We want to build a wheeled tunnel machine that sprays shotcrete and also gets the crew and the steel arch ribs up to the lining. The buyers are tunnelling contractors working blasted headings up to 14 m wide and 9 m high. Today they shuffle several machines at the face, and we want one that does both jobs in turn. Count on six a year. It's a mid-priced product: price matters, but a stopped face costs the customer more.

Two crews work at once, one each side, each with 200 kg of people and tools. Each side must also hold 600 kg of rib, with flanges 100 to 200 mm, while it's bolted. Platforms should meet EN 280. Concrete comes ready-mixed by truck, chute lip 1.7 m above the floor; we need 20 m³/h sprayed, and the nozzle end must carry 60 kg of hose and reaction. The site gives 400 V and 130 kW from a socket up to 80 m away. If that fails, the crews must still come down. Between faces it drives itself, unplugged: 10 km/h on the level, up a 10% ramp, through openings 5 m wide and 6 m high, and under 35 t empty. It'll be wet, dark and covered in rebound, and wear parts get changed underground.

We have our own fabrication and machine shop: welding, painting, turning, milling, sawing, plate cutting and bending. Outside we can get castings, forgings, gears, plating, rubber and plastic parts, printed parts, electronics and the usual mobile hydraulics. Show me what you'd build, and be straight about where it falls short.

# The design

**What the heading demands**

The worst case for structure is a crew and a rib together at full reach, with the boom level. For the spray arm it is the lance straight out. For the carrier it is the loaded ramp. Concrete, grit and water reach every joint, so the main pivots are greased, and the wear parts of booms and pump are replaceable.

**Decisions**

1. **One spray arm between two basket booms.** A single wide platform would block the spray arm and could not follow both sides of an arch. Each boom therefore has its own basket and rib clamp. Spraying and rib setting take turns, and the controller keeps the arms apart.

2. **The booms slide 3 m along the carrier.** Booms fixed at the front would leave the closed baskets 3 m further forward, beside the spray arm. Booms fixed at the rear would need 3 m more telescope, which adds 800 kg × 9.81 × 3 m = 24 kN m of payload moment each. Each carriage runs on eight 191 mm rollers between channels with wear-steel tracks. The rear rollers lift the inner channel's top flange, so two more strips double it there.

3. **The pump lies across the frame.** Lengthwise it would fill nearly all the space behind the rear axle, under the engine. Across, its hopper opens on the left between the wheels, with the grate 1.58 m up when the jacks hold the wheels 130 mm clear. The price is that the truck must stand alongside.

4. **A twin-piston pump with an S-valve.** A rotor machine carries the mix by air, and the compressor already takes 75 of the 130 kW.
   - A 200 mm bore and 920 mm stroke give 28.9 L. At 290 mm/s plus the valve's swing, a stroke takes 3.4 s, or 30 m³/h swept.
   - The 100 mm drive cylinder at 210 bar pushes 165 kN, which is 52 bar on the concrete.

5. **Mains for work, diesel for travel.** The 75 kW compressor and a 55 kW power pack, held to 40 kW while the compressor runs, use nearly the whole supply. The 75 kW diesel drives the wheels, and its service pump can feed the arms, steering and jacks, so the baskets come down without mains.

6. **Boom tubes.** Three nested boxes with two 2 m strokes.
   - At full reach the rib hangs 10.4 m from the lift pin and the basket's middle is at 9.3 m. The payloads make 600 × 9.81 × 10.4 + 200 × 9.81 × 9.3 = 80 kN m. With the boom's own mass I estimate 210 kN m.
   - Overlap at full reach is 1.1 m per stage.
   - Bronze pads bear next to the webs. The outer tube is welded from plate, so its top and floor can be 19 mm where the pads bear and its sides 9.5 mm. The middle box has 12.7 mm walls.

7. **Telescope cylinders hang on trunnions at the gland.** In a side boom, only the 2.1 m between rod eye and trunnion is then a strut. It buckles at about 270 kN, against the 134 kN that its 90 mm bore pushes at 210 bar. An ordinary cylinder, pinned at both ends, would be a strut of over 4 m.

8. **Pivots.** Steel pins run in phosphor-bronze bushes. About 230 kN m on the king pin, over bushes 0.72 m apart, is 320 kN each. On 95 × 86 mm that is 39 MPa, at slow swing.

9. **Rib clamp.** The clamp rolls and pitches on its own axes, so a rib can be set plumb while the basket stays level. The jaw opens from 62 to 250 mm.

10. **Carrier.** Two 20 t steering axles, the rear one rocking ±10°. Main rails are 203 × 406 mm box. Four jacks take the load at work. Until they are down, the controller keeps slides and lance in.

**Main axes: need against supply**

- **Boom lift:** about 210 kN m level. The 180 mm cylinder gives 534 kN × 0.578 m = 309 kN m there, and 229 kN m at 50°, where the load is less. Rated 220.
- **Slide:** about 25 kN of roller friction, estimated. Rated 60 kN.
- **Boom telescope:** about 45 kN at 50°, estimated. Rated 60 kN.
- **Basket levelling:** 13.6 kN m from payload, about 22 with own weight, and about 26 with the clamp pitched 25° forward. Rated 30.
- **Clamp roll at 60°:** 600 × 9.81 × 1.42 × sin 60° = 7.2 kN m, about 8 with the arm. Rated 10.
- **Clamp pitch at 25°:** 600 × 9.81 × 0.82 = 4.8 kN m. Rated 10.
- **Spray lift:** about 80 kN m, estimated. Rated 100.
- **Elbow:** about 42 kN m, estimated. The cylinder gives 47 at its worst angle, a thin margin.
- **Lance telescope:** about 12 kN, estimated. Rated 20.
- **Nozzle roll and tilt:** at most 60 × 9.81 × 0.72 m = 0.42 kN m from the payload. Rated 1.
- **Rib jaw:** 600 × 9.81 = 5.9 kN. Rated 30.
- **Slew, swing and head swing:** upright axes, so on level jacks they carry friction and inertia. Rated 15, 25 and 19 kN m.

**Making six a year**

- **Plate (S355, or mild steel for covers, tanks and the pump's troughs):** laser-cut, folded where needed, and welded. Shapes stay flat or simply bent, so no stamping tools are needed.
- **Frame and sliding tubes:** sawn from rolled box section. Weldments are painted after welding; pad tracks are masked and greased.
- **Fork plates:** bored one by one and welded on a mandrel, which lines up their holes.
- **Pins, bushes, rollers and hubs:** turned. Long plain pins are cut from hardened shafting.
- **S-valve tube:** sand-cast in 42CrMo4, because its bore bends and tapers from 150 to 127 mm. It is the one piece that earns a pattern and core box.
- **Concrete cylinders:** honed and hard-chromed inside.
- **Bought:** axles, wheels, engine, compressor, power pack, hydraulic cylinders, rotary drives, valves, racks, carbide-faced valve wear parts and controls.

**Cables and hoses**

- A 100 m trailing cable winds on a powered reel at the left rear, through a roller guide, and feeds the cabinet through slip rings.
- Drag chains serve the carriages. A spring reel on each boom pays out the basket's lines. Hanging loops serve the lance.
- Stop buttons on cabinet, hopper, console and baskets share one safety relay.

**Assembly and service**

1. Weld and paint the frame; fit axles, wheels and jacks.
2. Build the pump and bolt it under the frame.
3. Set the deck units, hood, cabinet and reel.
4. Run the carriages into the open front of the rails.
5. Fit the walkway and driver's stand.
6. Nest and shim the boom tubes on a bench, then pin on booms, baskets and clamps.
7. Fit the turret, spray boom, lance and nozzle.
8. Bolt on the rails' front stops, connect hoses and cables, set the reliefs, and proof-load.

In service, six shims under the valve shaft's outer cap take up S-valve wear from outside the hopper. Pump pistons come out through the open water box. Pad shims take up boom wear.

**Check against the brief**

- **Heading 14 × 9 m:** met on reach. With the boom at 60° and the lance at 40°, the wrist is 10.2 m up and 7.2 m out. A basket's floor can rise to about 10 m, and its outer edge can reach about 8 m out.
- **Crew and rib loads:** to be tested. The drive forces suffice on calculation, but local stress at the boom pads is estimated at 160 to 220 MPa, and stability on the jacks must be proved too.
- **Rib flanges 100 to 200 mm:** met, as the jaw takes 62 to 250 mm.
- **EN 280:** missed. Nothing senses the baskets' load: each boom head needs load sensing that warns the crew and stops the boom on overload, and how it tells crew from rib has to be worked out. The model that follows doesn't have it, and that holds up its release. The basket rails do stand 1.10 m above the floor. Their posts are 1,145 mm long, because the ladders' 950 mm bars would leave the rails at about 0.92 m, 0.18 m too low. Harness eyes are fitted as well.
- **20 m³/h:** 24 at 80% filling; to be tested. With the power pack held to 40 kW, an estimated 28 kW reaches the concrete. That is 40 bar at the 25 m³/h swept that 20 m³/h needs, and the test must show that the hose takes no more.
- **60 kg at the nozzle:** to be tested. The drives suffice on estimate, with the elbow margin above, but the lance's walls are estimated at 120 to 150 MPa at full reach.
- **Chute at 1.7 m:** to be tested. The grate is at 1.58 m on jacks, but the delivery hose rises to about 2 m in front of the hopper's middle. That leaves the chute the rear half, about 0.45 m.
- **400 V, 130 kW:** not shown yet. The 55 and 75 kW are shaft power, so with motor losses, the 24 V supply and the cable's loss on top, full load would draw about 142 kW. The controller therefore holds the power pack to 40 kW while the compressor runs. At 94% efficiency the motors then take (75 + 40) / 0.94 = 122 kW; about 1 kW for the 24 V supply and 3 kW lost in the cable make 126 kW. That is only 3% to spare on assumed efficiencies, so the motor makers' figures must confirm it, or the 40 kW must come down. The power pack's motor also starts direct on line, at six to seven times its 100 A or so. Either the site confirms that its supply stands this, or the motor needs a soft starter like the compressor's.
- **Socket at 80 m:** to be tested with 100 m of cable. Six turns a layer put about 75 m in four layers; the rest needs a fifth, for which the reel's rims leave room. To keep wound cable cool, the compressor starts only with one layer or less on the drum. One layer is 15.5 m, so about 85 m must be off the drum, and what the distance does not use lies on the floor. A truck could crush it there while it is live, and the run to the socket too, so both must hang on hooks, which come with the machine as loose gear and aren't in the model, along the right-hand wall, away from the truck's side, which costs the crew time at each set-up. The way across to that wall, the climb to the hooks and the sag between them come out of the 20 m to spare, so the reach must be checked.
- **Baskets down without mains:** to be tested. The diesel's service pump feeds the booms.
- **10 km/h:** met on calculation. The wheels' 390°/s on 1.37 m tyres is about 17 km/h. At 10 km/h, some 10 kN of rolling drag takes 28 kW at the wheels, against the diesel's 75.
- **10% ramp:** met. At 32 t it needs about 41 kN with rolling drag; four wheels at 9,500 N m give 53 kN. The spray head's hose loops hang to about 0.8 m above the floor, some 7 m ahead of the front wheels, so the arm must be raised at the foot of the ramp.
- **Opening 5 × 6 m:** met, 4.1 m wide over the baskets and 5.04 m high over the clamps, booms level and straight ahead.
- **Under 35 t empty:** met on estimate. My first budget was 26 t; the pieces add up to about 29.9 t. The rear axle carries about 18 of its 20 t on the level. A 10% climb shifts more onto it, and that load must be worked out before release.
- **Wet, dark and rebound:** to be tested. Work lamps, floodlights and controllers are IP66 or better.
- **Wear parts changed underground:** to be tested. The S-valve's cutting ring comes out with the swing tube through the hopper's rim. The pistons are reached through the water box's open top, which lies under the deck and is awkward to get at. How long each change stops the face isn't known, and must be timed.
- **Price:** not costed. It needs quotes for the bought units and a count of shop hours before we can make an offer.

One more trade-off: the spray arm does not fold back over the carrier. Level and closed, its wrist is 15 m ahead of the rear beam, which will hurt in tight bends. This stays open: we must ask the buyer for his tightest bend and work out the machine's swept path through it.

design.py (build123d, millimetres) builds the pieces and their assembly, and ends with product, the parts list, where each made piece names the folder of its shop programs. Part 1 of 9:

FILE: design.py
"""Tunnel shotcrete machine: a wheeled carrier with a concrete pump, a telescopic spray arm and two sliding basket booms with rib clamps.

x is to the right, y toward the tunnel face and z up; the rear beam's face is y = 0.
"""
import functools
import itertools
import math
import re
from collections import namedtuple
from dataclasses import dataclass, field, replace

from build123d import *


Bar = namedtuple("Bar", "w h wall length")  # box, channel or angle section
Pipe = namedtuple("Pipe", "d wall length start end", defaults=(0, 0))  # start, end: slant of the cuts in degrees
Hoop = namedtuple("Hoop", "d wall radius path")  # bent tube, by its centre line
Fold = namedtuple("Fold", "t width path")  # folded sheet; the metal lies to the left of the path
Unit = namedtuple("Unit", "w l h bolt")  # bought unit on bolted feet
Case = namedtuple("Case", "w depth h wall")  # sheet steel enclosure
Pin = namedtuple("Pin", "d length")
Ring = namedtuple("Ring", "d bore t")
Bush = namedtuple("Bush", "bore d length flange")
Tyre = namedtuple("Tyre", "d w")
Ram = namedtuple("Ram", "bore rod closed stroke foot eye barrel valve neck", defaults=(15,))  # foot, eye: pin and width; barrel: where it ends; valve: its height
Rotary = namedtuple("Rotary", "d length flange circle bolts out out_circle out_bolts m nose")  # nose: the flange is at the output end
Telescope = namedtuple("Telescope", "outer middle inner tail start z stroke bore rod spread nose trunnion")


def corners(w, h, x=0, y=0):
    return [(x + i * w / 2, y + j * h / 2) for i, j in ((-1, -1), (1, -1), (1, 1), (-1, 1))]


def ring(d, count, x=0, y=0):
    return [(x + d / 2 * math.cos(a), y + d / 2 * math.sin(a)) for a in ((2 * k + 1) * math.pi / count for k in range(count))]


def stock(w, h, wall, length):
    """A rolled section: the shop stocks them by the inch."""
    return Bar(round(w * INCH, 3), round(h * INCH, 3), wall, length)


# ---- Stock and fits
INCH = 25.4
T2, T3, T5, T6, T8, T10, T13, T16, T19, T25 = 1.9, 3.04, 4.76, 6.35, 7.94, 9.53, 12.7, 15.88, 19.05, 25.4
BEND_RADIUS = 1.5  # inside, in thicknesses
CLEAR = {3: 3.4, 6: 6.6, 8: 9, 12: 13.5, 16: 17.5, 20: 22}  # ISO 273 medium
PITCH = {3: 0.5, 6: 1, 8: 1.25, 12: 1.75, 16: 2, 20: 2.5, 27: 2}
HEX_HEAD = {6: (10, 4), 8: (13, 5.3), 12: (18, 7.5), 16: (24, 10), 20: (30, 12.5)}  # ISO 4017
FOOT = {6: 6, 8: 12, 12: 18, 16: 20, 20: 28}  # thickness of a bought unit's foot, by its bolt
RUN, PRESS, WELD_GAP, LEAD_IN, PIN_PLAY = 0.1, 0.09, 0.2, 1, 0.7
SQUEEZE, SEAL_LIP = 0.14, 4.5  # the squeeze is a share of a grommet's wall
SEAL_LEAD = 3  # length of an O-ring's lead-in: 18 degrees, to ISO 3601-2
JIG_PLAY = 0.15  # on pin holes that a welding jig lines up
HONED_LEAD, END_PLAY, OUTPUT, OUTPUT_TAP, OIL_BAR = 0.3, 0.5, 30, 26, 210
PILOT = Pin(60, 5)  # centres a rotary drive on its seat, and its load on the drive
GROMMET_HOLE, ACCESS_HOLE, CLINCH, WASHER_M12, COVER_HOLE, GASKET = 30, 80, (8.7, 11, 4), Ring(24, 13, 2.5), 7.5, 2

HOSE_D, TWIN_D, LEAD_D, TRUNK_D, MOTOR_CABLE_D, CONCRETE_HOSE_D = 25, 20, 14, 45, 35, 100
SHOULDER, PIPE_END, HOSE_TAIL = (97, 16), 40, (106, 100)  # 3 inch shouldered concrete line ends
NUT_M20, GRAB_HANDLE = 18, Hoop(12.7, 0, 35, [(-130, 0), (-130, 70), (130, 70), (130, 0)])

# ---- Pins, bushes and lugs. A fork's plates are bored one by one and welded on a mandrel, and the bushes' flanges faced to suit
NARROW, SMALL, MEDIUM, WIDE, ROOT = 62, 101.6, 139.7, 203.2, 317.5  # gaps of the forks
EYE = (40, SMALL - 1)  # pin and width of the usual cylinder eye
JAW_PIN, EYE_PIN = (Pin(40, gap + 2 * T19 + PIN_PLAY) for gap in (NARROW, SMALL))
ROD_PIN, PIVOT_PIN = (Pin(60, gap + 2 * T25 + PIN_PLAY) for gap in (MEDIUM, WIDE))
LIFT_ROD_PIN, ROOT_PIN, KING_PIN, ANCHOR = Pin(76, ROD_PIN.length), Pin(95, ROOT + 4 * T25 + PIN_PLAY), Pin(95, 906), 38
PIN_HEAD, PIN_FLAT = {40: (50, 6), 60: (72, 8)}, {40: 21, 60: 31}
CAP_FLAT, CAP_BOLTS, PIN_STOP, STOP_GAP = 50, [(-22, 0), (22, 0)], (40, 14), 0.5  # a stop beside a flat keeps each pin from turning in its fork
PIN_TAP = {38: (12, 24), 40: (12, 24), 60: (16, 42), 76: (16, 42), 95: (16, 42)}
SMALL_CAP, LARGE_CAP, ROOT_CAP, COLLAR = 60, 100, 120, 170
PIVOT_BUSH, ROOT_BUSH, BUSH_FLANGE, BUSH_GREASE = Bush(60, 70, 50, 94), Bush(95, 114.5, 80, 145), 6, 20
PIVOT_BOSS, LIFT_BOSS, KING_BOSS = Pipe(SMALL, 15.875, WIDE - T13), Pipe(158.75, 22.225, ROOT - T13), Pipe(158.75, 22.225, 790)
LUG_BASE, LEVER_BASE, LUG_R, EYE_LUG, LEVER_LUG = 120, 140, 45, 70, 130

SLIDE_RANGE, CROWN_SLIDE = (0, 3000), 2000  # the controller lets a boom swing inward only up to this slide, clear of the canopy
SWING, SWING_RANGE, CROWN_LIFT = (26, 26), (-10, 40), 38  # the controller lets a boom swing inward only above this lift, clear of the handrails
LIFT, LIFT_RANGE = (-13, -11), (-20, 50)  # the controller lets a boom dip only when it is swung clear of its rail
REACH = (0, 100)  # of each telescope stage
HEAD_RANGE, CLAMP_RANGE, PITCH_RANGE, JAW_OPEN, JAW_SHUT = (-45, 45), (-60, 60), (-15, 25), 250, 62  # the controller lets a clamp pitch back only when it is upright or rolled away from its basket
SLEW, SLEW_RANGE = 9.5, (-90, 90)  # the controller keeps the spray arm clear of the side booms
SPRAY_LIFT, SPRAY_LIFT_RANGE = 1, (0, 70)
ELBOW, ELBOW_RANGE = 3, (-20, 110)
TILT, TILT_RANGE, ROLL_RANGE = 77, (-120, 120), (-180, 180)
STEER_RANGE, ROCK_RANGE = (-30, 30), (-10, 10)

# ---- Frame
RIDE = 130  # the carrier's heights are taken from a datum this far above the floor
HALF, DECK_LEFT, REAR_DECK_Z, TOP_Z, RAIL_X = 1430, -680, 880, 2170, 450
STEP_Z = REAR_DECK_Z - T13  # the main rails lie on the rear and nose rails here
REAR_BEAM, GUIDE_BEAM, GUIDE_BEAM_Z = stock(8, 15, T8, HALF - DECK_LEFT - 2 * T6), stock(8, 7, T6, 770), 685
REAR_RAIL, MAIN_RAIL, NOSE_RAIL = stock(8, 15, T6, 2600), stock(8, 16, T8, 6000), stock(8, 15, T8, 1300)
MAIN_Y, NOSE_Y, DECK_Z, RAIL_SIDE = 2100, 7750, REAR_DECK_Z + MAIN_RAIL.h, RAIL_X + MAIN_RAIL.w / 2
LOW_Z, MAIN_Z = STEP_Z - REAR_RAIL.h / 2, STEP_Z + MAIN_RAIL.h / 2
CROSS_MEMBER, SIDE_BEARER = stock(8, 15, T6, 2 * RAIL_X - MAIN_RAIL.w), stock(4, 6, T5, 1785)
DECK_BEARER = SIDE_BEARER._replace(length=HALF - SIDE_BEARER.w - RAIL_SIDE)
DECK_LENGTH, WAIST, LOW_CROSS_Y, DECK_BEARER_Y, OUTRIGGER_Y = 1990, 750, (1850, 8400, 8900), 1400, (4300, 6150)
DECK_Y = [MAIN_Y + k * DECK_LENGTH for k in range(4)]
HOPPER_NOTCH = (-840, 4680, 5720)
FENDER = Fold(T5, HALF - WAIST, [(850, 10), (560, 360), (-560, 360), (-850, 10)])
SIDE_GUARD = [(-900, -400), (-850, -400), *FENDER.path[::-1], (850, -400), (2800, -400), (3000, 0), (3080, 0), (3080, TOP_Z - DECK_Z - 2), (-900, TOP_Z - DECK_Z - 2)]  # from the rear axle, at the deck
SIDE_GUARD_VENT, SIDE_GUARD_PORT = (300, 600), (-520, 520)
GUARD_PADS = [*((y, 25) for y in (1200, 2900)), *((y, TOP_Z - DECK_Z - 25) for y in (-600, 700, 2500))]  # on the deck and under the slide rail
PORTAL_Y, STAND_Y, POST_X = (2300, 4300, 6400), 7900, 650
PORTAL_BEAM, STAND_BEAM = stock(6, 8, T10, 2 * (HALF - T13)), stock(6, 8, T10, 1510)  # on edge, their webs over the posts' walls; lids close a portal beam's ends
PORTAL_POST = stock(8, 6, T6, TOP_Z - PORTAL_BEAM.h - DECK_Z)
OUTER_POST_X = (PORTAL_BEAM.length - PORTAL_POST.w) / 2
LADDER_Y, LADDER_Z, LADDER_STRINGER, RUNG, RUNG_Z = 930, 185, stock(1.5, 1.5, 3, 670), Pipe(25.4, 2.5, 461.9), (30, 330)
STAND_LADDER, STAND_LADDER_Y, STAND_RUNG_Z = stock(1.5, 1.5, 3, 950), 6960, (250, 500, 750)
LADDER_X, STAND_LADDER_X, LADDER_W, TRAY_DEPTH = HALF + LADDER_STRINGER.w / 2, 770, RUNG.length + LADDER_STRINGER.h, 500
STAND_LADDER_FEET = [(STAND_LADDER_X, STAND_LADDER_Y + k * LADDER_W) for k in range(2)]
TRAY = Fold(T6, 600, [(-310, TRAY_DEPTH), (-310, 0), (310, 0), (310, TRAY_DEPTH)])

# ---- Running gear
FRONT_TYRE, REAR_TYRE, RIM_D, RIM_W, TREAD_LUGS = Tyre(1370, 365), Tyre(1490, 430), 610, 10 * INCH, 20  # 14.00R24 and 16.00R24
REAR_AXLE_Y, WHEELBASE, FRONT_AXLE_Z, REAR_AXLE_Z, AXLE_BEAM = 3300, 3800, FRONT_TYRE.d / 2 - RIDE, REAR_TYRE.d / 2 - RIDE, (200, 220)
KINGPIN_X, WHEEL_X, HUB_FACE, RIM_DISC, STUD_CIRCLE, STUDS, HUB_PILOT = 950, 330, 320, 16, 335, 10, 281  # ISO 4107 hub
TIE_ARM, STEER_ARM, STEER_FOOT, ROCK_Z, KINGPIN = -300, 250, 260, 250, 70
AXLE_SEAT, AXLE_PAD, AXLE_BOLTS = stock(6, 8, T13, 160), (220, 310), (140, 256)
PAD_Z = STEP_Z - AXLE_SEAT.length - T25 - FRONT_AXLE_Z
AXLE_HANGER = [(0, 0, 100), (CROSS_MEMBER.length / 2, 70), (CROSS_MEMBER.length / 2, 380), (-CROSS_MEMBER.length / 2, 380), (-CROSS_MEMBER.length / 2, 70)]
ROCK_STOP_X = 436
JACK_X, JACK_Z, JACK_TOP_PIN = 1250, 170, 1220
JACK_SLEEVE, JACK_LEG = stock(7.75, 7.75, T10, 1000), stock(6.25, 6.25, T10, 970)  # they overlap by 460 at full stroke
JACK_LINER_Z = (130, 395)  # two rows of bronze liners guide the leg, whose faces are masked and greased
JACK_ARM = stock(5.5, 16, T10, JACK_X - JACK_SLEEVE.w / 2 - RAIL_SIDE)
FRONT_BEAM, JACK_Y = JACK_ARM._replace(length=2 * JACK_X - JACK_SLEEVE.w), (PORTAL_Y[0], MAIN_Y + MAIN_RAIL.length + JACK_ARM.w / 2)
SLEEVE_Z, JACK_PORT_Z, JACK_LID = DECK_Z - T13 - JACK_SLEEVE.length, 1182, (230, 198)  # the rear portal's outer posts stand on the rear jacks' lids
JACK_RAM = Ram(100, 70, 990, 430, (ANCHOR, 157), (ANCHOR, 135), 920, 0)  # lifts the wheels 130 clear
LADDER_STAND_OFF, LADDER_STAY_Z = 170, (540, 820)  # toe room to ISO 2867
FRONT_LADDER_AT, FRONT_RUNG_Z = (600, JACK_Y[1] + (FRONT_BEAM.w + STAND_LADDER.h) / 2 + LADDER_STAND_OFF, 380), range(40, 881, 280)

# ---- Engine hood, from the rear deck
HOOD_W, HOOD_Y, HOOD_WALL_H, SILL_H = 1244, 30, 830, 120
HOOD_ROOF = Fold(T3, HOOD_W, [(1940, 1230), (900, 1230), (200, 1070), (HOOD_Y, 870), (HOOD_Y, HOOD_WALL_H)])
ROOF_SLOPE, BROW_SLOPE = (math.degrees(math.atan2(a[1] - b[1], a[0] - b[0])) for a, b in itertools.pairwise(HOOD_ROOF.path[1:4]))
WINDOW, WINDOW_Z, SCREEN_SLOT, SCREEN_SLOTS = (1060, 520, 60), 420, 14, 36
HOOD_DOOR, HOOD_DOOR_AT, DOOR_LAP, LOUVRE, LOUVRES = (1200, 760), (1150, 560), 40, (420, 16), 7
HOOD_FOOT, HOOD_BOLT_Y, HOOD_BOLT_X = (52, 1800), (200, 1800), HOOD_W / 2 + T3 + 28
DOOR_SCREWS = (HOOD_DOOR[0] - DOOR_LAP, HOOD_DOOR[1] - DOOR_LAP)
INTAKE_AT, INTAKE_STACK, PRECLEANER = (-405, 700), Pipe(139.7, 3, 200, ROOF_SLOPE), (215, 70)
PRECLEANER_NECK, PRECLEANER_RIBS, PRECLEANER_BAND = Pin(INTAKE_STACK.d + 14, 160), 8, 25
EXHAUST_AT, EXHAUST_STACK, EXHAUST_TAIL = (430, 680), Pipe(114.3, 3, 190, ROOF_SLOPE, 22.5), Pipe(114.3, 3, 160, -22.5, 45)
HOOD_LAMP_X, BROW_Y, WORK_LAMP, CAMERA = 525, 170, Unit(130, 70, 120, 6), Unit(140, 90, 80, 6)
BROW_UNITS = ((WORK_LAMP, -HOOD_LAMP_X), (CAMERA, 0), (WORK_LAMP, HOOD_LAMP_X))
JUNCTION, JUNCTION_AT, JUNCTION_STRAP, JUNCTION_BOLTS = Case(296, 145, 505, T6), (40, 210), (50, 590), corners(200, 400, 0, 240)
JUNCTION_GLANDS, JUNCTION_Y = (-45, 0, 45), HOOD_Y - T8
BOARD, BOARD_HOLES, BOARD_Z, STANDOFF = (100, 80, 1.6), (90, 70), 250, 10
COIL_AT, LEAD_COIL, COIL_PEG = (-365, 715), 230, Hoop(12.7, 0, 35, [(0, 0), (-115, 0), (-115, 75)])
SEAM_Z, LEAD_POST_AT, HOOD_GRIP_AT = 838, (0, 895), (570, 500)
SILL_SLOT, SILL_SLOTS, SILL_SLOT_Z, SOCKET_BOX, SOCKET_BOX_AT = (36, 10), 18, 132, Unit(70, 110, 60, 6), (-560, 70)
HATCH_Y = 1430  # a third door in the roof, for the engine's daily checks

# ---- Switch cabinet
CABINET, CABINET_AT, PLINTH, CABINET_BOLTS = Case(1200, 535, 930, T6), (850, 850), stock(4, 5, T13, 680), corners(1060, 340, 0, -270)
PLINTH_X, EAVE, COVER_GAP, COVER_LIP, CASE_RIM, COVER_SEAL = 700, 45, 7, 50, 26, (6, 18)  # the seal is squeezed to 4
CABINET_ROOF = Fold(T3, 640, [(CABINET.w / 2 + EAVE, -35), (CABINET.w / 2 + EAVE, T3), (-CABINET.w / 2 - EAVE, T3), (-CABINET.w / 2 - EAVE, -35)])
BREAKER, SOFT_STARTER, CONTACTOR, SUPPLY = Unit(140, 260, 110, 6), Unit(170, 300, 240, 6), Unit(120, 170, 170, 6), Unit(130, 130, 130, 6)
SAFETY_RELAY, CONTROLLER, STOP_BUTTON = Unit(45, 100, 115, 6), Unit(200, 130, 45, 6), Unit(70, 70, 60, 6)
BREAKER_HANDLE, EARTH_BAR, TOGGLE, DECK_EARTH, COVER_EARTH = Unit(70, 70, 25, 6), Unit(160, 40, 30, 6), 25, (760, 580), (-450, 130)
CABINET_GEAR = {EARTH_BAR: [(-400, 130)], BREAKER: [(-400, 720)], SOFT_STARTER: [(400, 700)], CONTACTOR: [(-130, 720), (120, 720)], SUPPLY: [(-400, 330)], SAFETY_RELAY: [(-100, 330)], CONTROLLER: [(250, 330)]}
CABINET_STOP, CABINET_GLANDS, CABINET_GLAND = (-250, 420), (-380, -130, 120, 380), 112
SHAFT_SQUARE, SHAFT_GRIP, COVER_GRIPS = 10, 20, [(-540, 465), (540, 465)]
SMALL_PANEL, CABINET_SIGN_AT, BEAM_SIGN_X = (460, 300), (-250, 745), -390  # the two sign boards
MANIFOLD, MANIFOLD_AT, MANIFOLD_OFF, MANIFOLD_BOLTS = Pin(48, 240), (860, 645), 60, corners(90, 96)
WATER_BORE, WATER_BOSS, WATER_TAP_X, BALL_VALVE = 19, Pin(38, 34), 90, Pin(48, 90)

# ---- Cable reel and guide
REEL_AT, REEL_R, REEL_TUBE, REEL_DISC, REEL_EYE, SPOKES = (1200, 1270), 830, (42.4, 3), 800, 420, 8
REEL_SPOKE, SPOKE_START, DRUM_D, DRUM_W, CABLE_D, CABLE_LAYERS = stock(1.25, 1.25, 2.5, 550), 300, 760, 370, 60, 4
DRUM_WAY, CLEAT, CLEAT_AT = CABINET_GLAND, Unit(90, 60, 230, 8), (0, -250)  # the cable enters through a grommet, and is held by a cleat
RIM_ARC = 179.9  # a rim is two rolled halves, butt-welded over a spoke with a root gap
REEL_STAND, REEL_STAY_Y = [(-380, -520), (380, -520), (0, 0, 240)], (920, 1480)
REEL_DRIVE = Rotary(330, 210, 430, 385, 6, 300, 250, 6, 12, False)
GUIDE_X, GUIDE_W, GUIDE_H, GUIDE_DEPTH, GUIDE_FOOT, GUIDE_RIM = -1170, 580, 890, 240, stock(10, 6, T6, 72), 40
GUIDE_ROLLER, UPRIGHT_ROLLER_AT, CROSS_ROLLER_AT = 76, [(-205, 55), (205, 55)], [(170, 295), (170, 810)]
GUIDE_GUSSET, GUIDE_EYE, GUIDE_STUB, GUIDE_STUB_X = (130, 170), (45, 115), Pipe(42.4, 3, 130), -1285

# ---- Units on the decks
ENGINE, POWER_PACK, COMPRESSOR = Unit(700, 1100, 950, 12), Unit(500, 1500, 620, 12), Unit(950, 1700, 830, 12)
ADDITIVE_TANK, FUEL_TANK, BATTERIES, OIL_COOLER = Unit(1100, 1180, 800, 12), Unit(380, 600, 400, 12), Unit(260, 420, 240, 12), Unit(200, 440, 1080, 12)
DOSING_PUMP, ACCUMULATOR, WASHER, VALVE_BANK = Unit(160, 680, 240, 12), Unit(220, 220, 600, 12), Unit(240, 420, 260, 12), Unit(330, 170, 140, 8)
ENGINE_AT, BATTERIES_AT, WASHER_AT, POWER_PACK_AT, COMPRESSOR_AT = (0, 950), (880, 1740), (1010, 600), (0, 3300), (0, 5350)
ADDITIVE_TANK_AT, FUEL_TANK_AT, DOSING_PUMP_AT, ACCUMULATOR_AT, OIL_COOLER_AT = (0, 7150), (-1130, 7030), (-1050, 7700), (-1000, 4520), (1270, 1740)
VALVE_BANKS_AT, HOPPER_STOP_AT = [(0, 2330), (-1020, 5950), (1130, 6950), (1130, 7850)], (-1340, 5820)  # rear, pump, front and spray arm
OIL_TANK, OIL_TANK_AT, RETURN_FILTER = Unit(560, 1400, 720, 12), (1090, 5350), Unit(130, 130, 110, 6)
TANK_SHELL, SUCTION_STUB, SUCTION_AT, FILTER_BOWL = Fold(T5, OIL_TANK.h, corners(OIL_TANK.w, OIL_TANK.l)), Pipe(88.9, 4, 180), (-190, 130), 90
FILTER_AT = (-65, -60)  # its element lifts out through a way in the slide floor
TANK_CLEANOUT_AT, TANK_DRAIN_AT, BAFFLE_Y = (-330, 180), (100, 26), -150
SUCTION_VALVE, BRAKE_VALVE, RETURN_MANIFOLD, WASH_GUN = (150, 60), Unit(160, 580, 120, 8), Unit(120, 420, 100, 8), Unit(60, 60, 600, 8)
BRAKE_VALVE_AT, RETURN_MANIFOLD_AT, WASH_GUN_AT = (-560, 3170), (560, 3150), (-1340, 4540)
DECK_UNITS = [(ENGINE, ENGINE_AT), (BATTERIES, BATTERIES_AT), (OIL_COOLER, OIL_COOLER_AT), (POWER_PACK, POWER_PACK_AT), (COMPRESSOR, COMPRESSOR_AT), (OIL_TANK, OIL_TANK_AT),
              (ACCUMULATOR, ACCUMULATOR_AT), (STOP_BUTTON, HOPPER_STOP_AT), (ADDITIVE_TANK, ADDITIVE_TANK_AT), (FUEL_TANK, FUEL_TANK_AT),
              (DOSING_PUMP, DOSING_PUMP_AT), (BRAKE_VALVE, BRAKE_VALVE_AT), (RETURN_MANIFOLD, RETURN_MANIFOLD_AT), (WASH_GUN, WASH_GUN_AT), *((VALVE_BANK, at) for at in VALVE_BANKS_AT)]
DECK_WAYS, DECK_WAY = [(660, 2620), (-660, 2620), (-660, 5900), (680, 7500)], 130
DECK_WINDOWS = [((660, 980), ENGINE_AT), ((460, 1300), POWER_PACK_AT), ((680, 1400), (0, 5270)), ((680, 1100), ADDITIVE_TANK_AT),
                ((480, 1200), OIL_TANK_AT), ((300, 500), FUEL_TANK_AT)]  # under the units, for their drains

# ---- Concrete pump, across the frame; x is aft and y along its cylinders
PUMP_AT, PUMP_STROKE, BORE_X, SWING_Z = (-870, 5200, 600), 920, 140, 200
THROW, THROW_ANGLE = math.hypot(BORE_X, SWING_Z), math.degrees(math.atan2(BORE_X, SWING_Z))
CONCRETE_CYLINDER, PUMP_BORE, PISTON, PORT, OUTLET_BORE = Pipe(215.9, T8, 1030), 200, (196, 100), 180, 127
OUTLET_GASKET, CYLINDER_SPIGOT = Ring(198, OUTLET_BORE, GASKET), Pin(215.5, 36)
CYLINDER_COLLAR, CYLINDER_SEAL, CYLINDER_GROOVE = Ring(252, CYLINDER_SPIGOT.d + 2 * RUN, 30), (215, 5), (223.9, 12, 5.6)  # the O-rings seal radially, however the plates bow
CYLINDER_SEAL_Y = CYLINDER_GROOVE[1] + CYLINDER_GROOVE[2] / 2
CYLINDER_END = [(CYLINDER_SPIGOT.d - 3, 0), (CYLINDER_SPIGOT.d, 2.6), CYLINDER_SPIGOT]  # ground, with a lead-in for the O-ring
CYLINDERS_END, CHROME = CONCRETE_CYLINDER.length, 0.25  # the bores are honed oversize, and plated to size
HOPPER_TOP, HOPPER_HALF = 690, 470
TROUGH = Fold(T6, 536, [(-450, HOPPER_TOP - 1), (-330, -100), (-220, -200), (220, -200), (330, -100), (450, HOPPER_TOP - 1)])
HOPPER_FRONT = -T25 - TROUGH.width
HOPPER_WALL = [(-350, -220), (350, -220), (HOPPER_HALF, HOPPER_TOP), (-HOPPER_HALF, HOPPER_TOP)]
SHIFT_X, SHIFT_Z, CRANK = 600, 370, 180
GRATE, GRATE_BOLTS, GRATE_SLOT, GRATE_SLOTS = (1010, 600), (960, 400), (45, 480), 14
HOPPER_RIM, RIM_CORNER = (1030, 660), 220  # the rim's deep corners hold the hopper square against the swing tube's side thrust
SWING_BOSS_Y, SWING_ARM_Y, SWING_BOSS, SWING_SEAL = -48, -56, Ring(150, ROOT_BUSH.d, 102), Ring(120, 95, 10)
SWING_SHAFT, SWING_HUB, HUB_PILOT_DEEP = Pin(95, 289), (150, 90), 25
SPLINE_MODULE, SPLINE_TEETH, SPLINE_ANGLE, SPLINE_LENGTH, SPLINE_NECK = 2.5, 35, 25, 45, 80  # involute splines on both ends of the swing shaft
SHAFT_SPLINE = [SPLINE_MODULE * (SPLINE_TEETH + more) for more in (-2.5, 2)]  # root and tip
HUB_SPLINE = [*(SPLINE_MODULE * (SPLINE_TEETH + more) for more in (-1.6, 2.2)), RUN]
HUB_BLANK = [(SWING_SHAFT.d + 2 * LEAD_IN, 0), (SWING_HUB[0], 0), SWING_HUB, (HUB_SPLINE[0], SWING_HUB[1]), (HUB_SPLINE[0], HUB_PILOT_DEEP), (SWING_SHAFT.d, HUB_PILOT_DEEP), (SWING_SHAFT.d, LEAD_IN)]
SPLINES_Z, SHAFT_SHOULDER = (-SWING_SHAFT.length / 2, SWING_SHAFT.length / 2 - SPLINE_LENGTH), SWING_SHAFT.length / 2 - SWING_HUB[1] + HUB_PILOT_DEEP
SHAFT_END = [(SWING_SHAFT.d - RUN, SHAFT_SHOULDER - 4 * LEAD_IN), (SHAFT_SPLINE[1], SHAFT_SHOULDER), (SPLINE_NECK, SHAFT_SHOULDER), (SPLINE_NECK, SPLINES_Z[1]),
             (SHAFT_SPLINE[1], SPLINES_Z[1]), (SHAFT_SPLINE[1], SWING_SHAFT.length / 2), (0, SWING_SHAFT.length / 2)]
SHAFT_BLANK = [*((d, -z) for d, z in SHAFT_END[::-1]), *SHAFT_END]
TAKE_UP_SHIM, TAKE_UP_SHIMS = (78, 1.21), 6  # each shim taken from under the outer cap draws the swing tube toward the spectacle plate
SHAFT_Y = SWING_ARM_Y - SWING_HUB[1]
CAP_Y = SHAFT_Y + SWING_SHAFT.length + TAKE_UP_SHIMS * TAKE_UP_SHIM[1]
CRANK_Y = CAP_Y - SWING_HUB[1] / 2
RING_SEAT, RING_SEAT_DEEP, S_BEND_LENGTH, S_BEND_WALL = Ring(238, 200, 60), 44.5, 377, 15
SWING_ARM = [(-62, 0), (-98, -THROW), (98, -THROW), (62, 0)]
SOCKET_Y = SWING_ARM_Y - RING_SEAT.t - S_BEND_LENGTH
SOCKET, SPIGOT, OUTLET_FLANGE, ELBOW_FLANGE, ELBOW_R, REDUCER = (232, 60, 12), (PORT, 79), (252, 20), 15, 170, 310
OUTLET_BUSH, SEAL_GROOVE, SEAL_Z, OUTLET_GREASE = Bush(PORT, 195, 46, 220), 7, (-76, -46), (76, -58)  # pressure seal and wiper, with grease between them
OUTLET_Y, HOPPER_RIB_Z = HOPPER_FRONT - T25, 38  # a rib of two bars, butt-welded through and ground flush, leads the outlet's thrust to the trough's sides
ELBOW_END = (0, OUTLET_Y - OUTLET_FLANGE[1] - GASKET - ELBOW_FLANGE - ELBOW_R, SWING_Z + ELBOW_R + REDUCER + PIPE_END)
CLEANOUT_FLANGE, CLEANOUT_BOLTS, CLEANOUT_SEAL, CLEANOUT_GAP = Ring(300, 200, T19), [(-125, 0), (125, 0)], 4, 3.3
BORES, OUTLET_BOLTS = [(BORE_X, 0), (-BORE_X, 0)], [(y, x) for x, y in ring(215, 6)]
CUTTING_RING, RING_LIP = Ring(RING_SEAT.bore - 3 * RUN, 150, 40), (166, 12)  # the concrete's pressure on its back shuts the ring
RING_SPRING, OUTLET_SEAL = Ring(RING_SEAT.bore, 175, 20), Ring(PORT + 2, PORT - 12, SEAL_GROOVE)  # free sizes; the spring is squeezed by 4, shut in between seat and lip
SPECTACLE_BOLTS, TIE_RODS, TIE_ROD = [(-60, -155), (60, -155), (-200, 155), (200, 155)], [*corners(590, 200), (0, -85), (0, 85)], 1100
WATER_TROUGH = Fold(T19, 200, [(-267, 140), (-267, -130), (267, -130), (267, 140)])  # its walls carry the drive cylinders' thrust
WATER_Y = CYLINDERS_END + T25 + WATER_TROUGH.width
DRIVE_BORE, DRIVE_ROD, DRIVE_LENGTH, DRIVE_FLANGE, DRIVE_GLAND, DRIVE_BOLTS, PISTON_Y = 100, 60, 1060, 190, 55, (145, 145), 1030
SPOOL, SPOOL_FLANGE, SPOOL_BOLTS, PISTON_BOSS, PISTON_CORE, DRIVE_SPIGOT = 160, (120, 15), ring(90, 4), 40, 170, (125, 8)  # with its spool out, a piston comes back into the open water box
PUMP_SEAT, SEAT_Z = (240, 880), STEP_Z - T19 - PUMP_AT[2]
WATER_PLATE = [(-335, -150), (335, -150), (335, SEAT_Z - T25), (-335, SEAT_Z - T25)]
HOPPER_ARM, HOPPER_ARM_X, SEAT_BOLT_X = (150, 480), 365, (440, 540)
HOPPER_ARM_BOLTS, HANGER_BOLTS = ([s * x - PUMP_AT[0] for x in SEAT_BOLT_X] for s in (-1, 1))
PUMP_BOLTS = [(s * HOPPER_ARM_X, y) for s in (1, -1) for y in HOPPER_ARM_BOLTS + HANGER_BOLTS]
AGITATOR_AT, AGITATOR_SHAFT, PADDLE, PADDLE_Y = (-200, 440), stock(3, 3, T8, 390), (240, 116), (150, 350)  # the paddles stay 150 under the grate
AGITATOR_MOTOR = Rotary(130, 220, 210, 176, 4, 136, 96, 4, 12, True)
# The agitator's spindle runs in a greased bush behind two lip seals; what passes them drains from a chamber ahead of the motor
AGITATOR_HEAD, AGITATOR_NECK, AGITATOR_CHAMBER, AGITATOR_DRAIN = Pin(214, 128), Pin(100, 32), Pin(150, 60), 20
AGITATOR_SEAL, SPINDLE_LENGTH, SPINDLE_BOLTS = Ring(PIVOT_BUSH.d, PIVOT_BUSH.bore, 8), 225, [(0, 25), (0, 65)]
AGITATOR_NOSE = AGITATOR_HEAD.length + AGITATOR_NECK.length
AGITATOR_SHAFT_Y = AGITATOR_NOSE - OUTPUT + 5
COUPLING, COUPLING_LUG, COUPLING_BOLT_Y, COUPLING_GASKET, SPLIT = (130, 52), 20, 80, Ring(114, SHOULDER[0], 22), 1
CONCRETE_PIPE, CONCRETE_PIPE_AT, PIPE_BRACKET_Y = Pipe(88.9, T6, 1650), (-1490, 6570, 1400), (6680, 8040)
SADDLE, SADDLE_BOLTS = (156, 14), [(x, T19 / 2) for x in (-66, 66)]
PIPE_BRACKET = [(-SADDLE[0] / 2, -SPLIT), (-SADDLE[0] / 2, -30), *((x, DECK_Z - CONCRETE_PIPE_AT[2]) for x in (30, 140)), (SADDLE[0] / 2, -SPLIT)]

# ---- Walkway and driver's stand; floors are painted with grit
WALK_Y, WALK_W, WALK_STRINGER, STRINGER_X = 1950, 1480, stock(4, 2.75, T6, 6000), 720
WALK_Z, WALK_BOLT_X = TOP_Z + WALK_STRINGER.w + T5, STRINGER_X - 42
JOIST, JOIST_Y = stock(2.5, 1.5, 3, 2 * (STRINGER_X - WALK_STRINGER.h)), range(2400, 7801, 900)
FASCIA_H, HANDRAIL, HANDRAIL_X, HANDRAIL_H, KNEE_H = 150, 42.4, 695, 1050, 540
HOOP_W, SIDE_HOOP_Y = 1295, (2130, 3600)
SIDE_HOOP = Hoop(HANDRAIL, 3, 100, [(0, 0), (0, HANDRAIL_H), (HOOP_W, HANDRAIL_H), (HOOP_W, 0)])
REAR_HOOP_Y, REAR_POST_X, HANDRAIL_POST, KNEE_RAIL = 2000, (-90, 80), stock(1.5, 1.5, 3, HANDRAIL_H - HANDRAIL / 2), stock(1, 1.25, 2, 1330)
SIDE_PANEL, STAND_HOOP, STAND_HOOP_Y = (HOOP_W, 880), Hoop(HANDRAIL, 3, 100, [(-HANDRAIL_X, 0), (-HANDRAIL_X, 740), (-350, 740), (-350, 0)]), 5900
GANGWAY_Y, GANGWAY_POST_Y, CAB_POST_Y, FRONT_HOOP_AT, KICK_GAP = 5070, 6590, 7840, (-HOOP_W / 2, 7905), 10  # the ladder comes up beside the right canopy post
HANDRAIL_FOOT, FOOT_INSET, HANDRAIL_Z = 80, 18, WALK_Z + T6
HANDRAIL_FEET = [*((x, REAR_HOOP_Y) for x in (-HANDRAIL_X, *REAR_POST_X, HOOP_W - HANDRAIL_X)), *((x, STAND_HOOP_Y) for x, _ in STAND_HOOP.path[1:3]),
                 *((s * HANDRAIL_X, y + k * SIDE_PANEL[0] / 2) for s in (1, -1) for y in SIDE_HOOP_Y for k in range(3)),
                 *((s * HANDRAIL_X, y) for s in (1, -1) for y in (GANGWAY_Y, GANGWAY_Y + SIDE_PANEL[0], GANGWAY_POST_Y, CAB_POST_Y - FOOT_INSET)),
                 *((FRONT_HOOP_AT[0] + x, FRONT_HOOP_AT[1]) for x, _ in SIDE_HOOP.path[1:3])]
CANOPY_X, CANOPY_Y, CANOPY_POST, CANOPY_ARM, CANOPY_GUSSET = 660, 6850, stock(6, 6, T6, 1610), stock(6, 4, T6, 1300), 350
ROOF_Z = WALK_Z + CANOPY_POST.length + CANOPY_ARM.h + T5
CANOPY_ROOF = Fold(T5, 1500, [(1245, -180), (1245, 0), (-110, 0), (-110, -120)])
FLOODLIGHT, FLOODLIGHT_AT = Unit(490, 200, 250, 8), [(-310, 6900), (310, 6900)]
SEAT, SEAT_AT, CONSOLE, CONSOLE_AT = Unit(400, 420, 850, 8), (230, 6980), Unit(1100, 300, 400, 8), (0, 7710)

# ---- Slide rails and carriages, from the swing axis at the rail's underside
SLIDE_X, SWING_Y = 1110, 2400
SLIDE_CHANNEL, SLIDE_START = stock(9.75, 3.25, T19, 5080), -800  # the channels are welded to a gauge
TIE_RIM, TIE_R, TIE_SILL = 12, 40, 35  # a U-shaped tie frames the rail's open end, and its sill stops the carriage
SLIDE_STOP_AT = (160, SLIDE_START + SLIDE_CHANNEL.length - 55)  # two bolted pads stop the carriage at the front
SLIDE_TRACK, TRACK_EDGE, SIDE_PLAY = stock(2.25, 5 / 16, 0, 5000), 3, 2  # hard strips on both flanges of a channel
SLIDE_WINDOWS = [(70, 300, 30, 45, y) for y in range(270, 2271, 500)]  # size, corner and place; rebound falls through them
SLIDE_WAYS, TOWER_WAY, TOWER_WAYS, TOWER_WAY_Z, CROWN_WAY = [(-85, 350), (-85, 1100)], 42, range(-100, 101, 50), 560, (270, 60, 25)
ROLLER, ROLLER_FLANGE, ROLLER_Y, ROLLER_BUSH = (191, 72), (220, 18), (-620, -350, 830, 1090), Bush(95, 105, 44, 120)
ROLLER_Z, ROLLER_PLAY = SLIDE_CHANNEL.wall + SLIDE_TRACK.h + ROLLER[0] / 2, 0.4
ROLLER_HUB, ROLLER_AXLE, GREASEWAY, GREASE_PORT, GREASEWAY_DEEP = ROLLER[1] + ROLLER_PLAY, Pipe(95.25, 0, 127), 6.5, 5, 83
ROLLER_CAP_SCREWS = ring(64, 3)
CARRIAGE_WEB, CARRIAGE_WEB_Y, RACK_NOTCH, WEB_WAY = (75, 250), (-485, 420, 965), (70, 200, 8), (10, 165)  # from and to in height; the notch clears the rack
TOWER_PACKER = stock(1.5, 5.5, 0, 190)
CARRIAGE_GAP, CARRIAGE_END, SOLE_Z, SOLE_FRONT, CARRIAGE_DECK_Z, SIDE_SWEEP = ROOT + 2 * TOWER_PACKER.w, 1190, 270, 400, 440, 150
SLIDE_FLOOR = (CARRIAGE_GAP + 2 * (T25 + ROLLER_PLAY + ROLLER_FLANGE[1] + SIDE_PLAY), SLIDE_CHANNEL.length / 2)
SLIDE_HALF, TRACK_X = SLIDE_FLOOR[0] / 2 + SLIDE_CHANNEL.h, (SLIDE_FLOOR[0] + SLIDE_TRACK.w) / 2 + TRACK_EDGE
SLIDE_DOUBLER_Z = [SLIDE_CHANNEL.w + (k + 0.5) * SLIDE_TRACK.h for k in range(2)]  # two more strips double the inner channel's top flange, which the rear rollers lift
HOLD_DOWN_AT = (SLIDE_X - SLIDE_HALF + SLIDE_CHANNEL.wall, PORTAL_Y[0] - PORTAL_BEAM.w / 2)  # a gusset on a pad ties that channel's overhang to the rear portal
CARRIAGE_SIDE = [(SLIDE_START, 20), (CARRIAGE_END - 20, 20), (CARRIAGE_END - 20, 40), (CARRIAGE_END + 40, 60), (CARRIAGE_END + 40, 240), (SOLE_FRONT, SOLE_Z + T25), (-70, SOLE_Z + T25 + SIDE_SWEEP, -SIDE_SWEEP), (-270, CARRIAGE_DECK_Z), (SLIDE_START, CARRIAGE_DECK_Z)]
TOWER, TOWER_Y, CARRIAGE_DECK = stock(12.5, 10, T19, 803), -378, (-830, -330)
TOWER_BACK, CROWN_Z, CARRIAGE_TOP = TOWER_Y - TOWER.h / 2, SOLE_Z + T25 + TOWER.length, CARRIAGE_DECK_Z + T13
# A braked gear motor in the carriage runs along a rack on the rail's floor
RACK_MODULE, PINION_TEETH, RACK_TEETH, PRESSURE_ANGLE, BACKLASH = 8, 21, 130, 20, 0.8
RACK_PITCH, PINION_R = math.pi * RACK_MODULE, RACK_MODULE * PINION_TEETH / 2
RACK_X, RACK_W, RACK_H, RACK_TAP, RACK_BOLT_Y = 135, 60, 80, 36, range(-420, 3645, 508)
SLIDE_DRIVE, PINION_AT = Rotary(180, 290, 270, 226, 4, 100, 0, 0, 20, True), (RACK_X - RACK_W / 2, 600, T10 + RACK_H - RACK_MODULE + PINION_R)
RACK_Y = PINION_AT[1] - 5 * RACK_PITCH
RACK_BOLTS = [(0, y - RACK_Y) for y in RACK_BOLT_Y if y > RACK_Y]
DRIVE_BRACKET = [(CARRIAGE_WEB_Y[1] + T13, 30), (760, 30), *((CARRIAGE_WEB_Y[2] - T13, z) for z in CARRIAGE_WEB), (760, 290), (CARRIAGE_WEB_Y[1] + T13, 290)]
CHAIN_X, CHAIN_W, CHAIN_H, CHAIN_PITCH, CHAIN_Y, CHAIN_LINKS = -82, 160, 50, 75, -620, 21
CHAIN_CHEEK, CHAIN_BAR, CHAIN_BEND_LINKS, CHAIN_LANE, CHAIN_HOSE = (14, 38), (18, 6), 6, 44, 20
CHAIN_R, CHAIN_HEAD, CHAIN_FOOT = 170, [(-50, 50), (50, 50)], [(x, CHAIN_LINKS * CHAIN_PITCH + 24) for x in (-50, 50)]
CHAIN_Z, CHAIN_BOLTS, CARRIAGE_WAY = T10 + CHAIN_H + END_PLAY + CHAIN_R, [(CHAIN_X + x, CHAIN_Y + y) for x, y in CHAIN_HEAD], (110, -615)
SWING_FOOT, SWING_EYE_Y, SWING_RAM_Z, SWING_STRUT = (-255, -690), -85, 555, 460
BULKHEAD_Y = SWING_FOOT[1] - EYE_LUG
SWING_ANCHOR = [(-LUG_BASE / 2, -EYE_LUG), *((TOWER.w / 2 + T25 - SWING_FOOT[0], y) for y in (-EYE_LUG, LUG_R)), (0, 0, LUG_R)]
SWING_RAM = Ram(100, 50, 552, 277, EYE, EYE, 485, 0)  # it also steers the axles
BULKHEAD, BULKHEAD_X, SKIRT = 566, -33, [(0, 0), (-98, 0), (-98, -150), (-55, -150), (0, -80)]
GUARD_POST, GUARD_X, GUARD_Y, GUARD_KNEE = stock(1.75, 1.75, 3, 1080), 295, -800, 495
GUARD_REAR, GUARD_SIDE = Hoop(HANDRAIL, 3, 100, [(0, 1055), (535, 1055), (535, 0)]), Hoop(HANDRAIL, 3, 100, [(0, 1055), (410, 1055), (410, 0)])
GUARD_BAR = stock(1.25, 1.25, 2.5, GUARD_SIDE.path[-1][0] - HANDRAIL / 2)
VALVE_BOX, VALVE_BOX_AT, VALVE_BOX_BOLTS = Case(440, 230, 470, T8), (30, 665), [(x, z) for x in (-130, 70) for z in (30, 400)]
VALVE_BOX_GEAR, VALVE_BOX_WAY, BEACON, BEACON_AT = {VALVE_BANK: [(0, 150)], CONTROLLER: [(0, 312)]}, (320, 110, 20), Unit(170, 130, 260, 6), (75, -115)

# ---- Side booms, from the lift pin
LIFT_Z, LIFT_Y, POST_CORE = 1020, 600, Bar(ROOT, ROOT, T13, 740)
KING_Z = SOLE_Z + T25 + BUSH_FLANGE - LIFT_Z
LIFT_FOOT, LIFT_EYE = (700, -570), (1750, -360)
POST_CHEEK = [(-150, -690), (*LIFT_FOOT, 120), (790, -270, -110), (LIFT_Y, 0, 125), (-150, 40)]
CHEEK_FIXTURE, KING_FIXTURE = [(480, -100), (560, -500)], [(-90, -110), (90, -110)]  # small holes that hold the plates for boring
LIFT_RAM = Ram(180, 100, 1462, 665, (ROOT_PIN.d, ROOT - 1), (LIFT_ROD_PIN.d, MEDIUM - 1), 1260, 70)
LIFT_BAND, LIFT_BAND_Y = (228, 40), (330, 920)  # the bands that hold its feed line
BOOM = Telescope(stock(12, 19.5, T10, 3600), stock(10, 16.75, T13, 3300), stock(8, 14.5, T10, 3530), -200, 300, 0, 2000, 90, 60, 100, 80, 50)
BOOM_MOUTH, BOSS_PROUD, TAIL_TOP, TAIL_WAY, TAIL_WAY_Z, BOOM_LAMP_Y = BOOM.tail + BOOM.outer.length, 6, 60, (210, 60, 25), -165, 3050
BOOM_INSIDE = Bar(BOOM.outer.w - 2 * T10, BOOM.outer.h - 2 * T19, 0, BOOM.outer.length)  # top and floor are thick, for the pads bear on them
BOOM_TAIL = Fold(T10, BOOM.outer.w - 2 * T10, [(TAIL_TOP - T6, BOOM.outer.h / 2), (BOOM.tail, 30), (BOOM.tail, T19 - BOOM.outer.h / 2)])
LIFT_DOUBLER, LIFT_DOUBLER_Y, LIFT_LUG_H = (325, 630), 1895, -LIFT_EYE[1] - BOOM.outer.h / 2 - T19  # the doubler leads the lugs' load into the webs
LIFT_LUG = [(-130, LIFT_LUG_H), (0, 0, 75), (420, LIFT_LUG_H)]
STAGGER, FIRST_PIN, BARREL_PIN = 220, -90, 50  # from a sliding tube's tail: the next tube, its cylinder's rod eye and its trunnions
SECOND_PIN, TRUNNION_FLANGE, TRUNNION_SCREWS = STAGGER + FIRST_PIN, (72, 6), [(-27, 0), (27, 0)]
STAGE_GLAND, STAGE_PISTON, STAGE_CAP = 100, 150, 80
# Shims under the pads are chosen to leave 0.8 at the tightest place of the stroke, and are added to as the pads wear; a boom's inner tube starts with none at its sides
WEAR_PAD, PAD_SHIM, PAD_POCKET, PAD_LAND = (30, 300, 12), T3, 12, 5
PAD_HOLES, TAIL_PAD_HOLES, PAD_NOSE = [(0, 50), (0, -50)], [(0, 95), (0, -95)], 70  # a mouth pad's bolts lie ahead of its middle, where the next tube leaves their heads free
PAD_BACK, TAIL_PAD_Y, PAD_DOWEL, DOWEL_SEAT = 105, (160, 340), Pin(10, 18), 10  # the pads' tracks are masked from the paint, and greased
GREASE_Y = BOOM_MOUTH - PAD_BACK
MOUTH_RIM, SCRAPER, SCRAPER_SPLIT, PAD_CORNER, CLAMP_WAYS = 32, T3, 0.6, 8, (-78, -42, 42, 78)
SCRAPER_GAP, TUBE_PLAY = 3.5, 7  # scrapers and cylinders clear any tube that is rolled to EN 10219
HOSE_CLAMP, CLAMP_LAND, HOSE_CLAMP_Y = (200, 50, 50), 18, (500, 1200, 1900, 2600)
HOSE_GUARD = Hoop(33.7, 3, 70, [(-130, 0), (-130, -200), (130, -200), (130, 0)])
HOSE_REEL, HOSE_REEL_Y, MOUNTING_PAD, REEL_WAYS = Unit(440, 160, 140, 8), 900, (50, LADDER_STAND_OFF), (-205, -245, -285)  # on the boom's inner side
HOSE_ANCHOR, HOSE_ANCHOR_AT = (185, 80), (3400, 120)
LEVEL_AT, LEVEL_EYE, HEAD_AT = (4400, 130), (65, -240), (400, -20)
BOOM_NOSE, KNUCKLE_WEB = [(-640, -290), (-320, -290), (0, 0, 80), (-640, 35)], -DECK_LEFT - RAIL_SIDE  # the same web stays the reel stand
KNUCKLE_PLATE = [(0, 0, 78), (*LEVEL_EYE, 48), (290, -105), (470, -105), (470, 65)]
KNUCKLE_BOX_Y = HEAD_AT[0] - PIVOT_BOSS.d / 2 - KNUCKLE_WEB  # from here to the head's boss, three webs close the plates to a box against twist
LEVEL_RAM = Ram(100, 50, 574, 294, (ANCHOR, 178), EYE, 490, 45)
HEAD_FOOT, HEAD_END, HEAD_WEB_X = (170, 740), 800, -80
HEAD_PLATE = [(0, 0, 80), (260, 230), (260, HEAD_END), (-100, HEAD_END)]
HOSE_BLOCK, HOSE_BLOCK_AT = Unit(160, 200, 120, 8), (70, 340)
HEAD_RAM = Ram(110, 50, 594, 294, (60, WIDE - 1), EYE, 520, 40)

# ---- Baskets and rib clamps, from the head's axis
BASKET_X, BASKET_BEARER, BEARER_Y, REAR_BEARER_Y, TOE = -130, stock(4, 2, T5, 1050), (135, 560), -95, 165
SLEEPER_X, TRAY_FRONT = (-68, 230), 1200
FLOOR_Z = WIDE / 2 + T25 + JOIST.w + BASKET_BEARER.h
TRAY_X = (BASKET_X - T6, BASKET_X + BASKET_BEARER.length + T6)
BASKET_TRAY = Fold(T3, 1360, [(TRAY_X[0], TOE), (TRAY_X[0], 0), (TRAY_X[1], 0), (TRAY_X[1], TOE)])
TOE_STEP = [(TRAY_X[1], 250), (370, 250), (290, TOE)]  # the toe board rises under the control stand
BASKET_POST = STAND_POST = stock(1.5, 1.5, 3, 1145)
BASKET_RAIL_Z = (635, 875, 1085)  # the top rail stands 1104 above the floor, for EN 280
BASKET_REAR, BASKET_FRONT, INNER_X, FRONT_POST_X = -130, 1135, -105, (85, 705)
STAND_X = (INNER_X + LADDER_W, INNER_X + 2 * LADDER_W)  # the back of a basket is built with the ladders' rungs

BASKET_RAIL = Hoop(25.4, 2.5, 80, [(LADDER_W, BASKET_REAR + BASKET_POST.h / 2), (LADDER_W, BASKET_FRONT), (FRONT_POST_X[1] - STAND_X[0] + BASKET_POST.w / 2, BASKET_FRONT)])  # from the basket's middle
SIDE_POST_X = [STAND_X[0] + s * (LADDER_W - (BASKET_RAIL.d + BASKET_POST.w) / 2) for s in (1, -1)]
BASKET_POSTS = [(INNER_X, BASKET_REAR), *((x, BEARER_Y[1]) for x in SIDE_POST_X), *((x, BASKET_FRONT) for x in FRONT_POST_X)]
# A gate between the front posts opens inward only, and shuts and latches by itself. Its sizes are from the hinges' axis
HINGE, HINGE_PIN, HINGE_REACH, HINGE_Z, GATE_RANGE = Pin(22, 120), 12, 16, (655, 1025), (0, 90)
GATE_AT, GATE_STILE = (FRONT_POST_X[1] - BASKET_POST.w / 2 - HINGE_REACH, BASKET_FRONT + (BASKET_POST.h - REEL_SPOKE.h) / 2), -HINGE_REACH - REEL_SPOKE.w
GATE_END = GATE_STILE - RUNG.length - REEL_SPOKE.w
LATCH, LATCH_BOLT, LATCH_THROW, LATCH_KNOB = (100, 24, 24), (14, 20), 12, Pin(10, 40)  # bolt: square, and how far it stands out
LATCH_AT, CATCH_AT = (GATE_END, 0, BASKET_RAIL_Z[2] + (RUNG.d + LATCH[2]) / 2), (FRONT_POST_X[0] + BASKET_POST.w / 2, GATE_AT[1] - LATCH_BOLT[0] / 2 - STOP_GAP)
BASKET_FEET = [(x + math.copysign(FOOT_INSET, STAND_X[0] - x), y - math.copysign(FOOT_INSET, y)) for x, y in BASKET_POSTS + [(x, BASKET_REAR) for x in STAND_X]]  # clear of the floor's bends
STAND_PANEL, STAND_PANEL_Z, BASKET_STATION = (RUNG.length + 12, 420), 895, Unit(360, 340, 150, 8)
WING_RAIL = Hoop(25.4, 2.5, 80, [(INNER_X - BASKET_POST.w / 2, BASKET_REAR), (-320, BASKET_REAR), (-320, BEARER_Y[1]), (SIDE_POST_X[1] - BASKET_POST.w / 2, BEARER_Y[1])])  # the rails run on inward as a guard behind the clamp
HARNESS_EYE_X, FLOOR_STAY_X = (-60, 850), (250, 540)
FLOOR_WAYS, PIN_WAYS = ([(x, y), (sum(TRAY_X) - x, y)] for x, y in ((0, 14), HEAD_FOOT))  # for the pins and the hose; one floor serves both sides
STAND_ROOF = Fold(T3, 580, [(380, -40), (380, T3), (-40, T3), (-40, -40)])
CLAMP_X, CLAMP_ACTUATOR = -340, Rotary(220, 400, 330, 280, 6, 290, 245, 4, 20, False)
CLAMP_ARM, CLAMP_ARM_Z, JAW_SLEEVE, JAW, JAW_PAD = stock(4.75, 4.75, T6, 1540), -100, stock(6, 6, T6, 280), (110, 230), (120, 110)
JAW_PAD_Y, JAW_BOLTS, JAW_GUSSET, HOOK_Z = 170, [(-32, 0), (32, 0)], 130, 1035
JAW_SEAT, LINER, LINER_SCREWS = 90, (90, 260, 9.2), [(0, 100), (0, -100)]  # the liners are ground to suit the arm, whose faces are masked and greased
ARM_Y, JAW_TOP = 135, CLAMP_ARM_Z + CLAMP_ARM.length
JAW_Z = JAW_TOP - JAW_OPEN - 2 * T19 - JAW_SEAT
SHORT_RAM = Ram(63, 36, 422, 216, (40, NARROW - 1), (40, NARROW - 1), 367, 35)  # shifts the swing tube, and pitches and shuts the clamps
MESH_HOOK = Hoop(31.75, 0, 70, [(60, 0), (-480, 0), (-500, 210)])
JAW_HOOD_HALF, JAW_HOOD_BACK, JAW_HOOD_TOP = 98, -92, JAW_TOP + T25 + JAW_GUSSET  # a hood keeps hands off the sliding jaw
JAW_HOOD = Fold(T5, 600, [(-JAW_HOOD_HALF, -56), (-JAW_HOOD_HALF, JAW_HOOD_BACK), (JAW_HOOD_HALF, JAW_HOOD_BACK), (JAW_HOOD_HALF, JAW_SLEEVE.h / 2)])
# The arm pitches in a fork on the roll actuator, so a rib is set plumb while the basket stays level
PITCH_FOOT, PITCH_EYE, PITCH_BOSS = (ARM_Y + 305, TOWER_PACKER.w / 2 + EYE_LUG), (CLAMP_ARM.h / 2 + LEVER_LUG, 632), Pipe(88.9, 9.525, MEDIUM - T13)
PITCH_CHEEK = [(T25, -60), (PITCH_FOOT[0] + 65, 0, 35), (T25, 60)]

# ---- Spray arm
TURRET_Y, TURRET_SEAT, TURRET_SEAT_T, TURRET_BASE = 8650, (1100, 800), 25, 620
SLEW_DRIVE = Rotary(640, 150, 760, 705, 12, 600, 540, 12, 20, False)
SPRAY_PIVOT_Z, SPRAY_FOOT, SPRAY_EYE, ELBOW_FOOT, ELBOW_EYE, ELBOW_Y = 760, (150, 180), (1150, -260), (1350, -340), (370, -288), 3000
TURRET_CHEEK = [(-230, T25), (230, T25), (*SPRAY_FOOT, 85), (0, SPRAY_PIVOT_Z, 100)]
TURRET_WEB_Y, SPRAY_BOOM, SPRAY_BOOM_Y = -110, stock(5.5, 12, T10, 2430), 120
BOOM_END_PLATE = [(0, 0, 90), (450, -125), (800, -125), (800, 125), (450, 125)]
SPRAY_LUG = [(950, 0), (*SPRAY_EYE, 72), (*ELBOW_FOOT, 72), (1700, 0)]
SPRAY_LIFT_RAM = Ram(140, 70, 1045, 606, (60, WIDE - 1), (60, MEDIUM - 1), 900, 0)
ELBOW_RAM = Ram(125, 70, 1250, 862, (60, MEDIUM - 1), (60, WIDE - 1), 1140, 50, 75)
LANCE = Telescope(stock(8, 11, T6, 3450), stock(6.25, 9.25, T6, 3500), stock(4.5, 7.5, T6, 3530), -900, -750, 650, 2300, 63, 50, 44, 180, 27)
LANCE_MOUTH, LANCE_WAYS = LANCE.tail + LANCE.outer.length, (25, -25)
LANCE_CHEEK = [(0, 0, 90), (*ELBOW_EYE, 72), *((y, LANCE.z + z) for y, z in ((700, -120), (700, 110), (-200, 110), (-200, -120)))]
CHEEK_WINDOW = [(310, 20, 50), (500, 440, 50), (-10, 440, 50), (80, 200, 50)]
LANCE_DOUBLER_Y = 1660  # a plate stiffens the wall over the middle tube's tail pads at long reach
WRIST_Y, LANCE_FLANGE, WRIST_SIDE, WRIST_HALF, NOZZLE_HALF = 3406, 240, -140, 100, 75
WRIST_ACTUATOR = Rotary(140, 260, 210, 180, 4, 130, 100, 4, 12, False)
ROLL_Y = LANCE.start + STAGGER + LANCE.inner.length + T19 + WRIST_ACTUATOR.length
WOBBLE_MOTOR, WOBBLE_X, WOBBLE_Y = Rotary(90, 160, 140, 118, 4, 70, 52, 4, 8, True), 95, 250
ECCENTRIC, ECCENTRICITY, BALL, BALL_RACE, BALL_Y, CARDAN_Y = (70, 20), 8, 20, (INCH, 10), 290, 415
CARDAN, CARDAN_CIRCLE, CROSS = (100, 70), 78, (20, 44)  # flange and half length; trunnion and block
NOZZLE_X, NOZZLE_BODY, NOZZLE_FLANGE, NOZZLE_CIRCLE, NOZZLE_TIP, LINE_BORE, TIP_BORE = 170, (108, 140), (150, 15), 130, 255, 76, 45
NOZZLE_Y, NOZZLE_GASKET = -CARDAN[1] - T13 - GASKET, Ring(121, LINE_BORE, GASKET)
NOZZLE_BRACKET, AIR_PORT, NIPPLE, TIP_CONE = [(T13 - WOBBLE_X, -NOZZLE_HALF), (0, 0, NOZZLE_HALF), (T13 - WOBBLE_X, NOZZLE_HALF)], 55, 50, 140
AIR_RING, AIR_CHAMBER, JET, JETS, JET_SLANT, RING_SCREW_Z = Ring(140, NOZZLE_BODY[0] + RUN, 85), (94, 30), 8.5, 8, 45, 92  # the jets blow forward, all round the concrete
O_RING, O_RING_GROOVE, O_RING_Z, INJECTOR, INJECTOR_M, INJECTOR_PORT = (103, 3), (103.2, 4.15), (28, 80), (50, 100), 27, 60
STUD_LENGTH, WOBBLE = math.hypot(CARDAN_Y - BALL_Y, ECCENTRICITY) - CARDAN[1] - T13, math.degrees(math.atan2(ECCENTRICITY, CARDAN_Y - BALL_Y))
# The head's housing, from the lance's underside: a face plate, a cowl over both of the telescope's mouths, and a box for the valve bank
SPLASH_GUARD = [(-55, -690), (415, -690), (415, -235), (495, -205), (615, 265), (335, 665), (30, 665), (-165, 295), (-110, 180), (-110, -105), (-55, -205)]
COWL, COWL_NOTCH, COWL_GRIP = Fold(T2, 420, [(480, -195), (600, 260), (325, 650), (40, 650), (-150, 290)]), 150, (220, 40, 18, 420, 150)
HEAD_BOX_AT, HEAD_LAMP_AT = (180, -675), (420, 320)
HEAD_VALVES_Z = HEAD_BOX_AT[1] + VALVE_BOX_GEAR[VALVE_BANK][0][1] - VALVE_BANK.l / 2  # the valve bank's underside
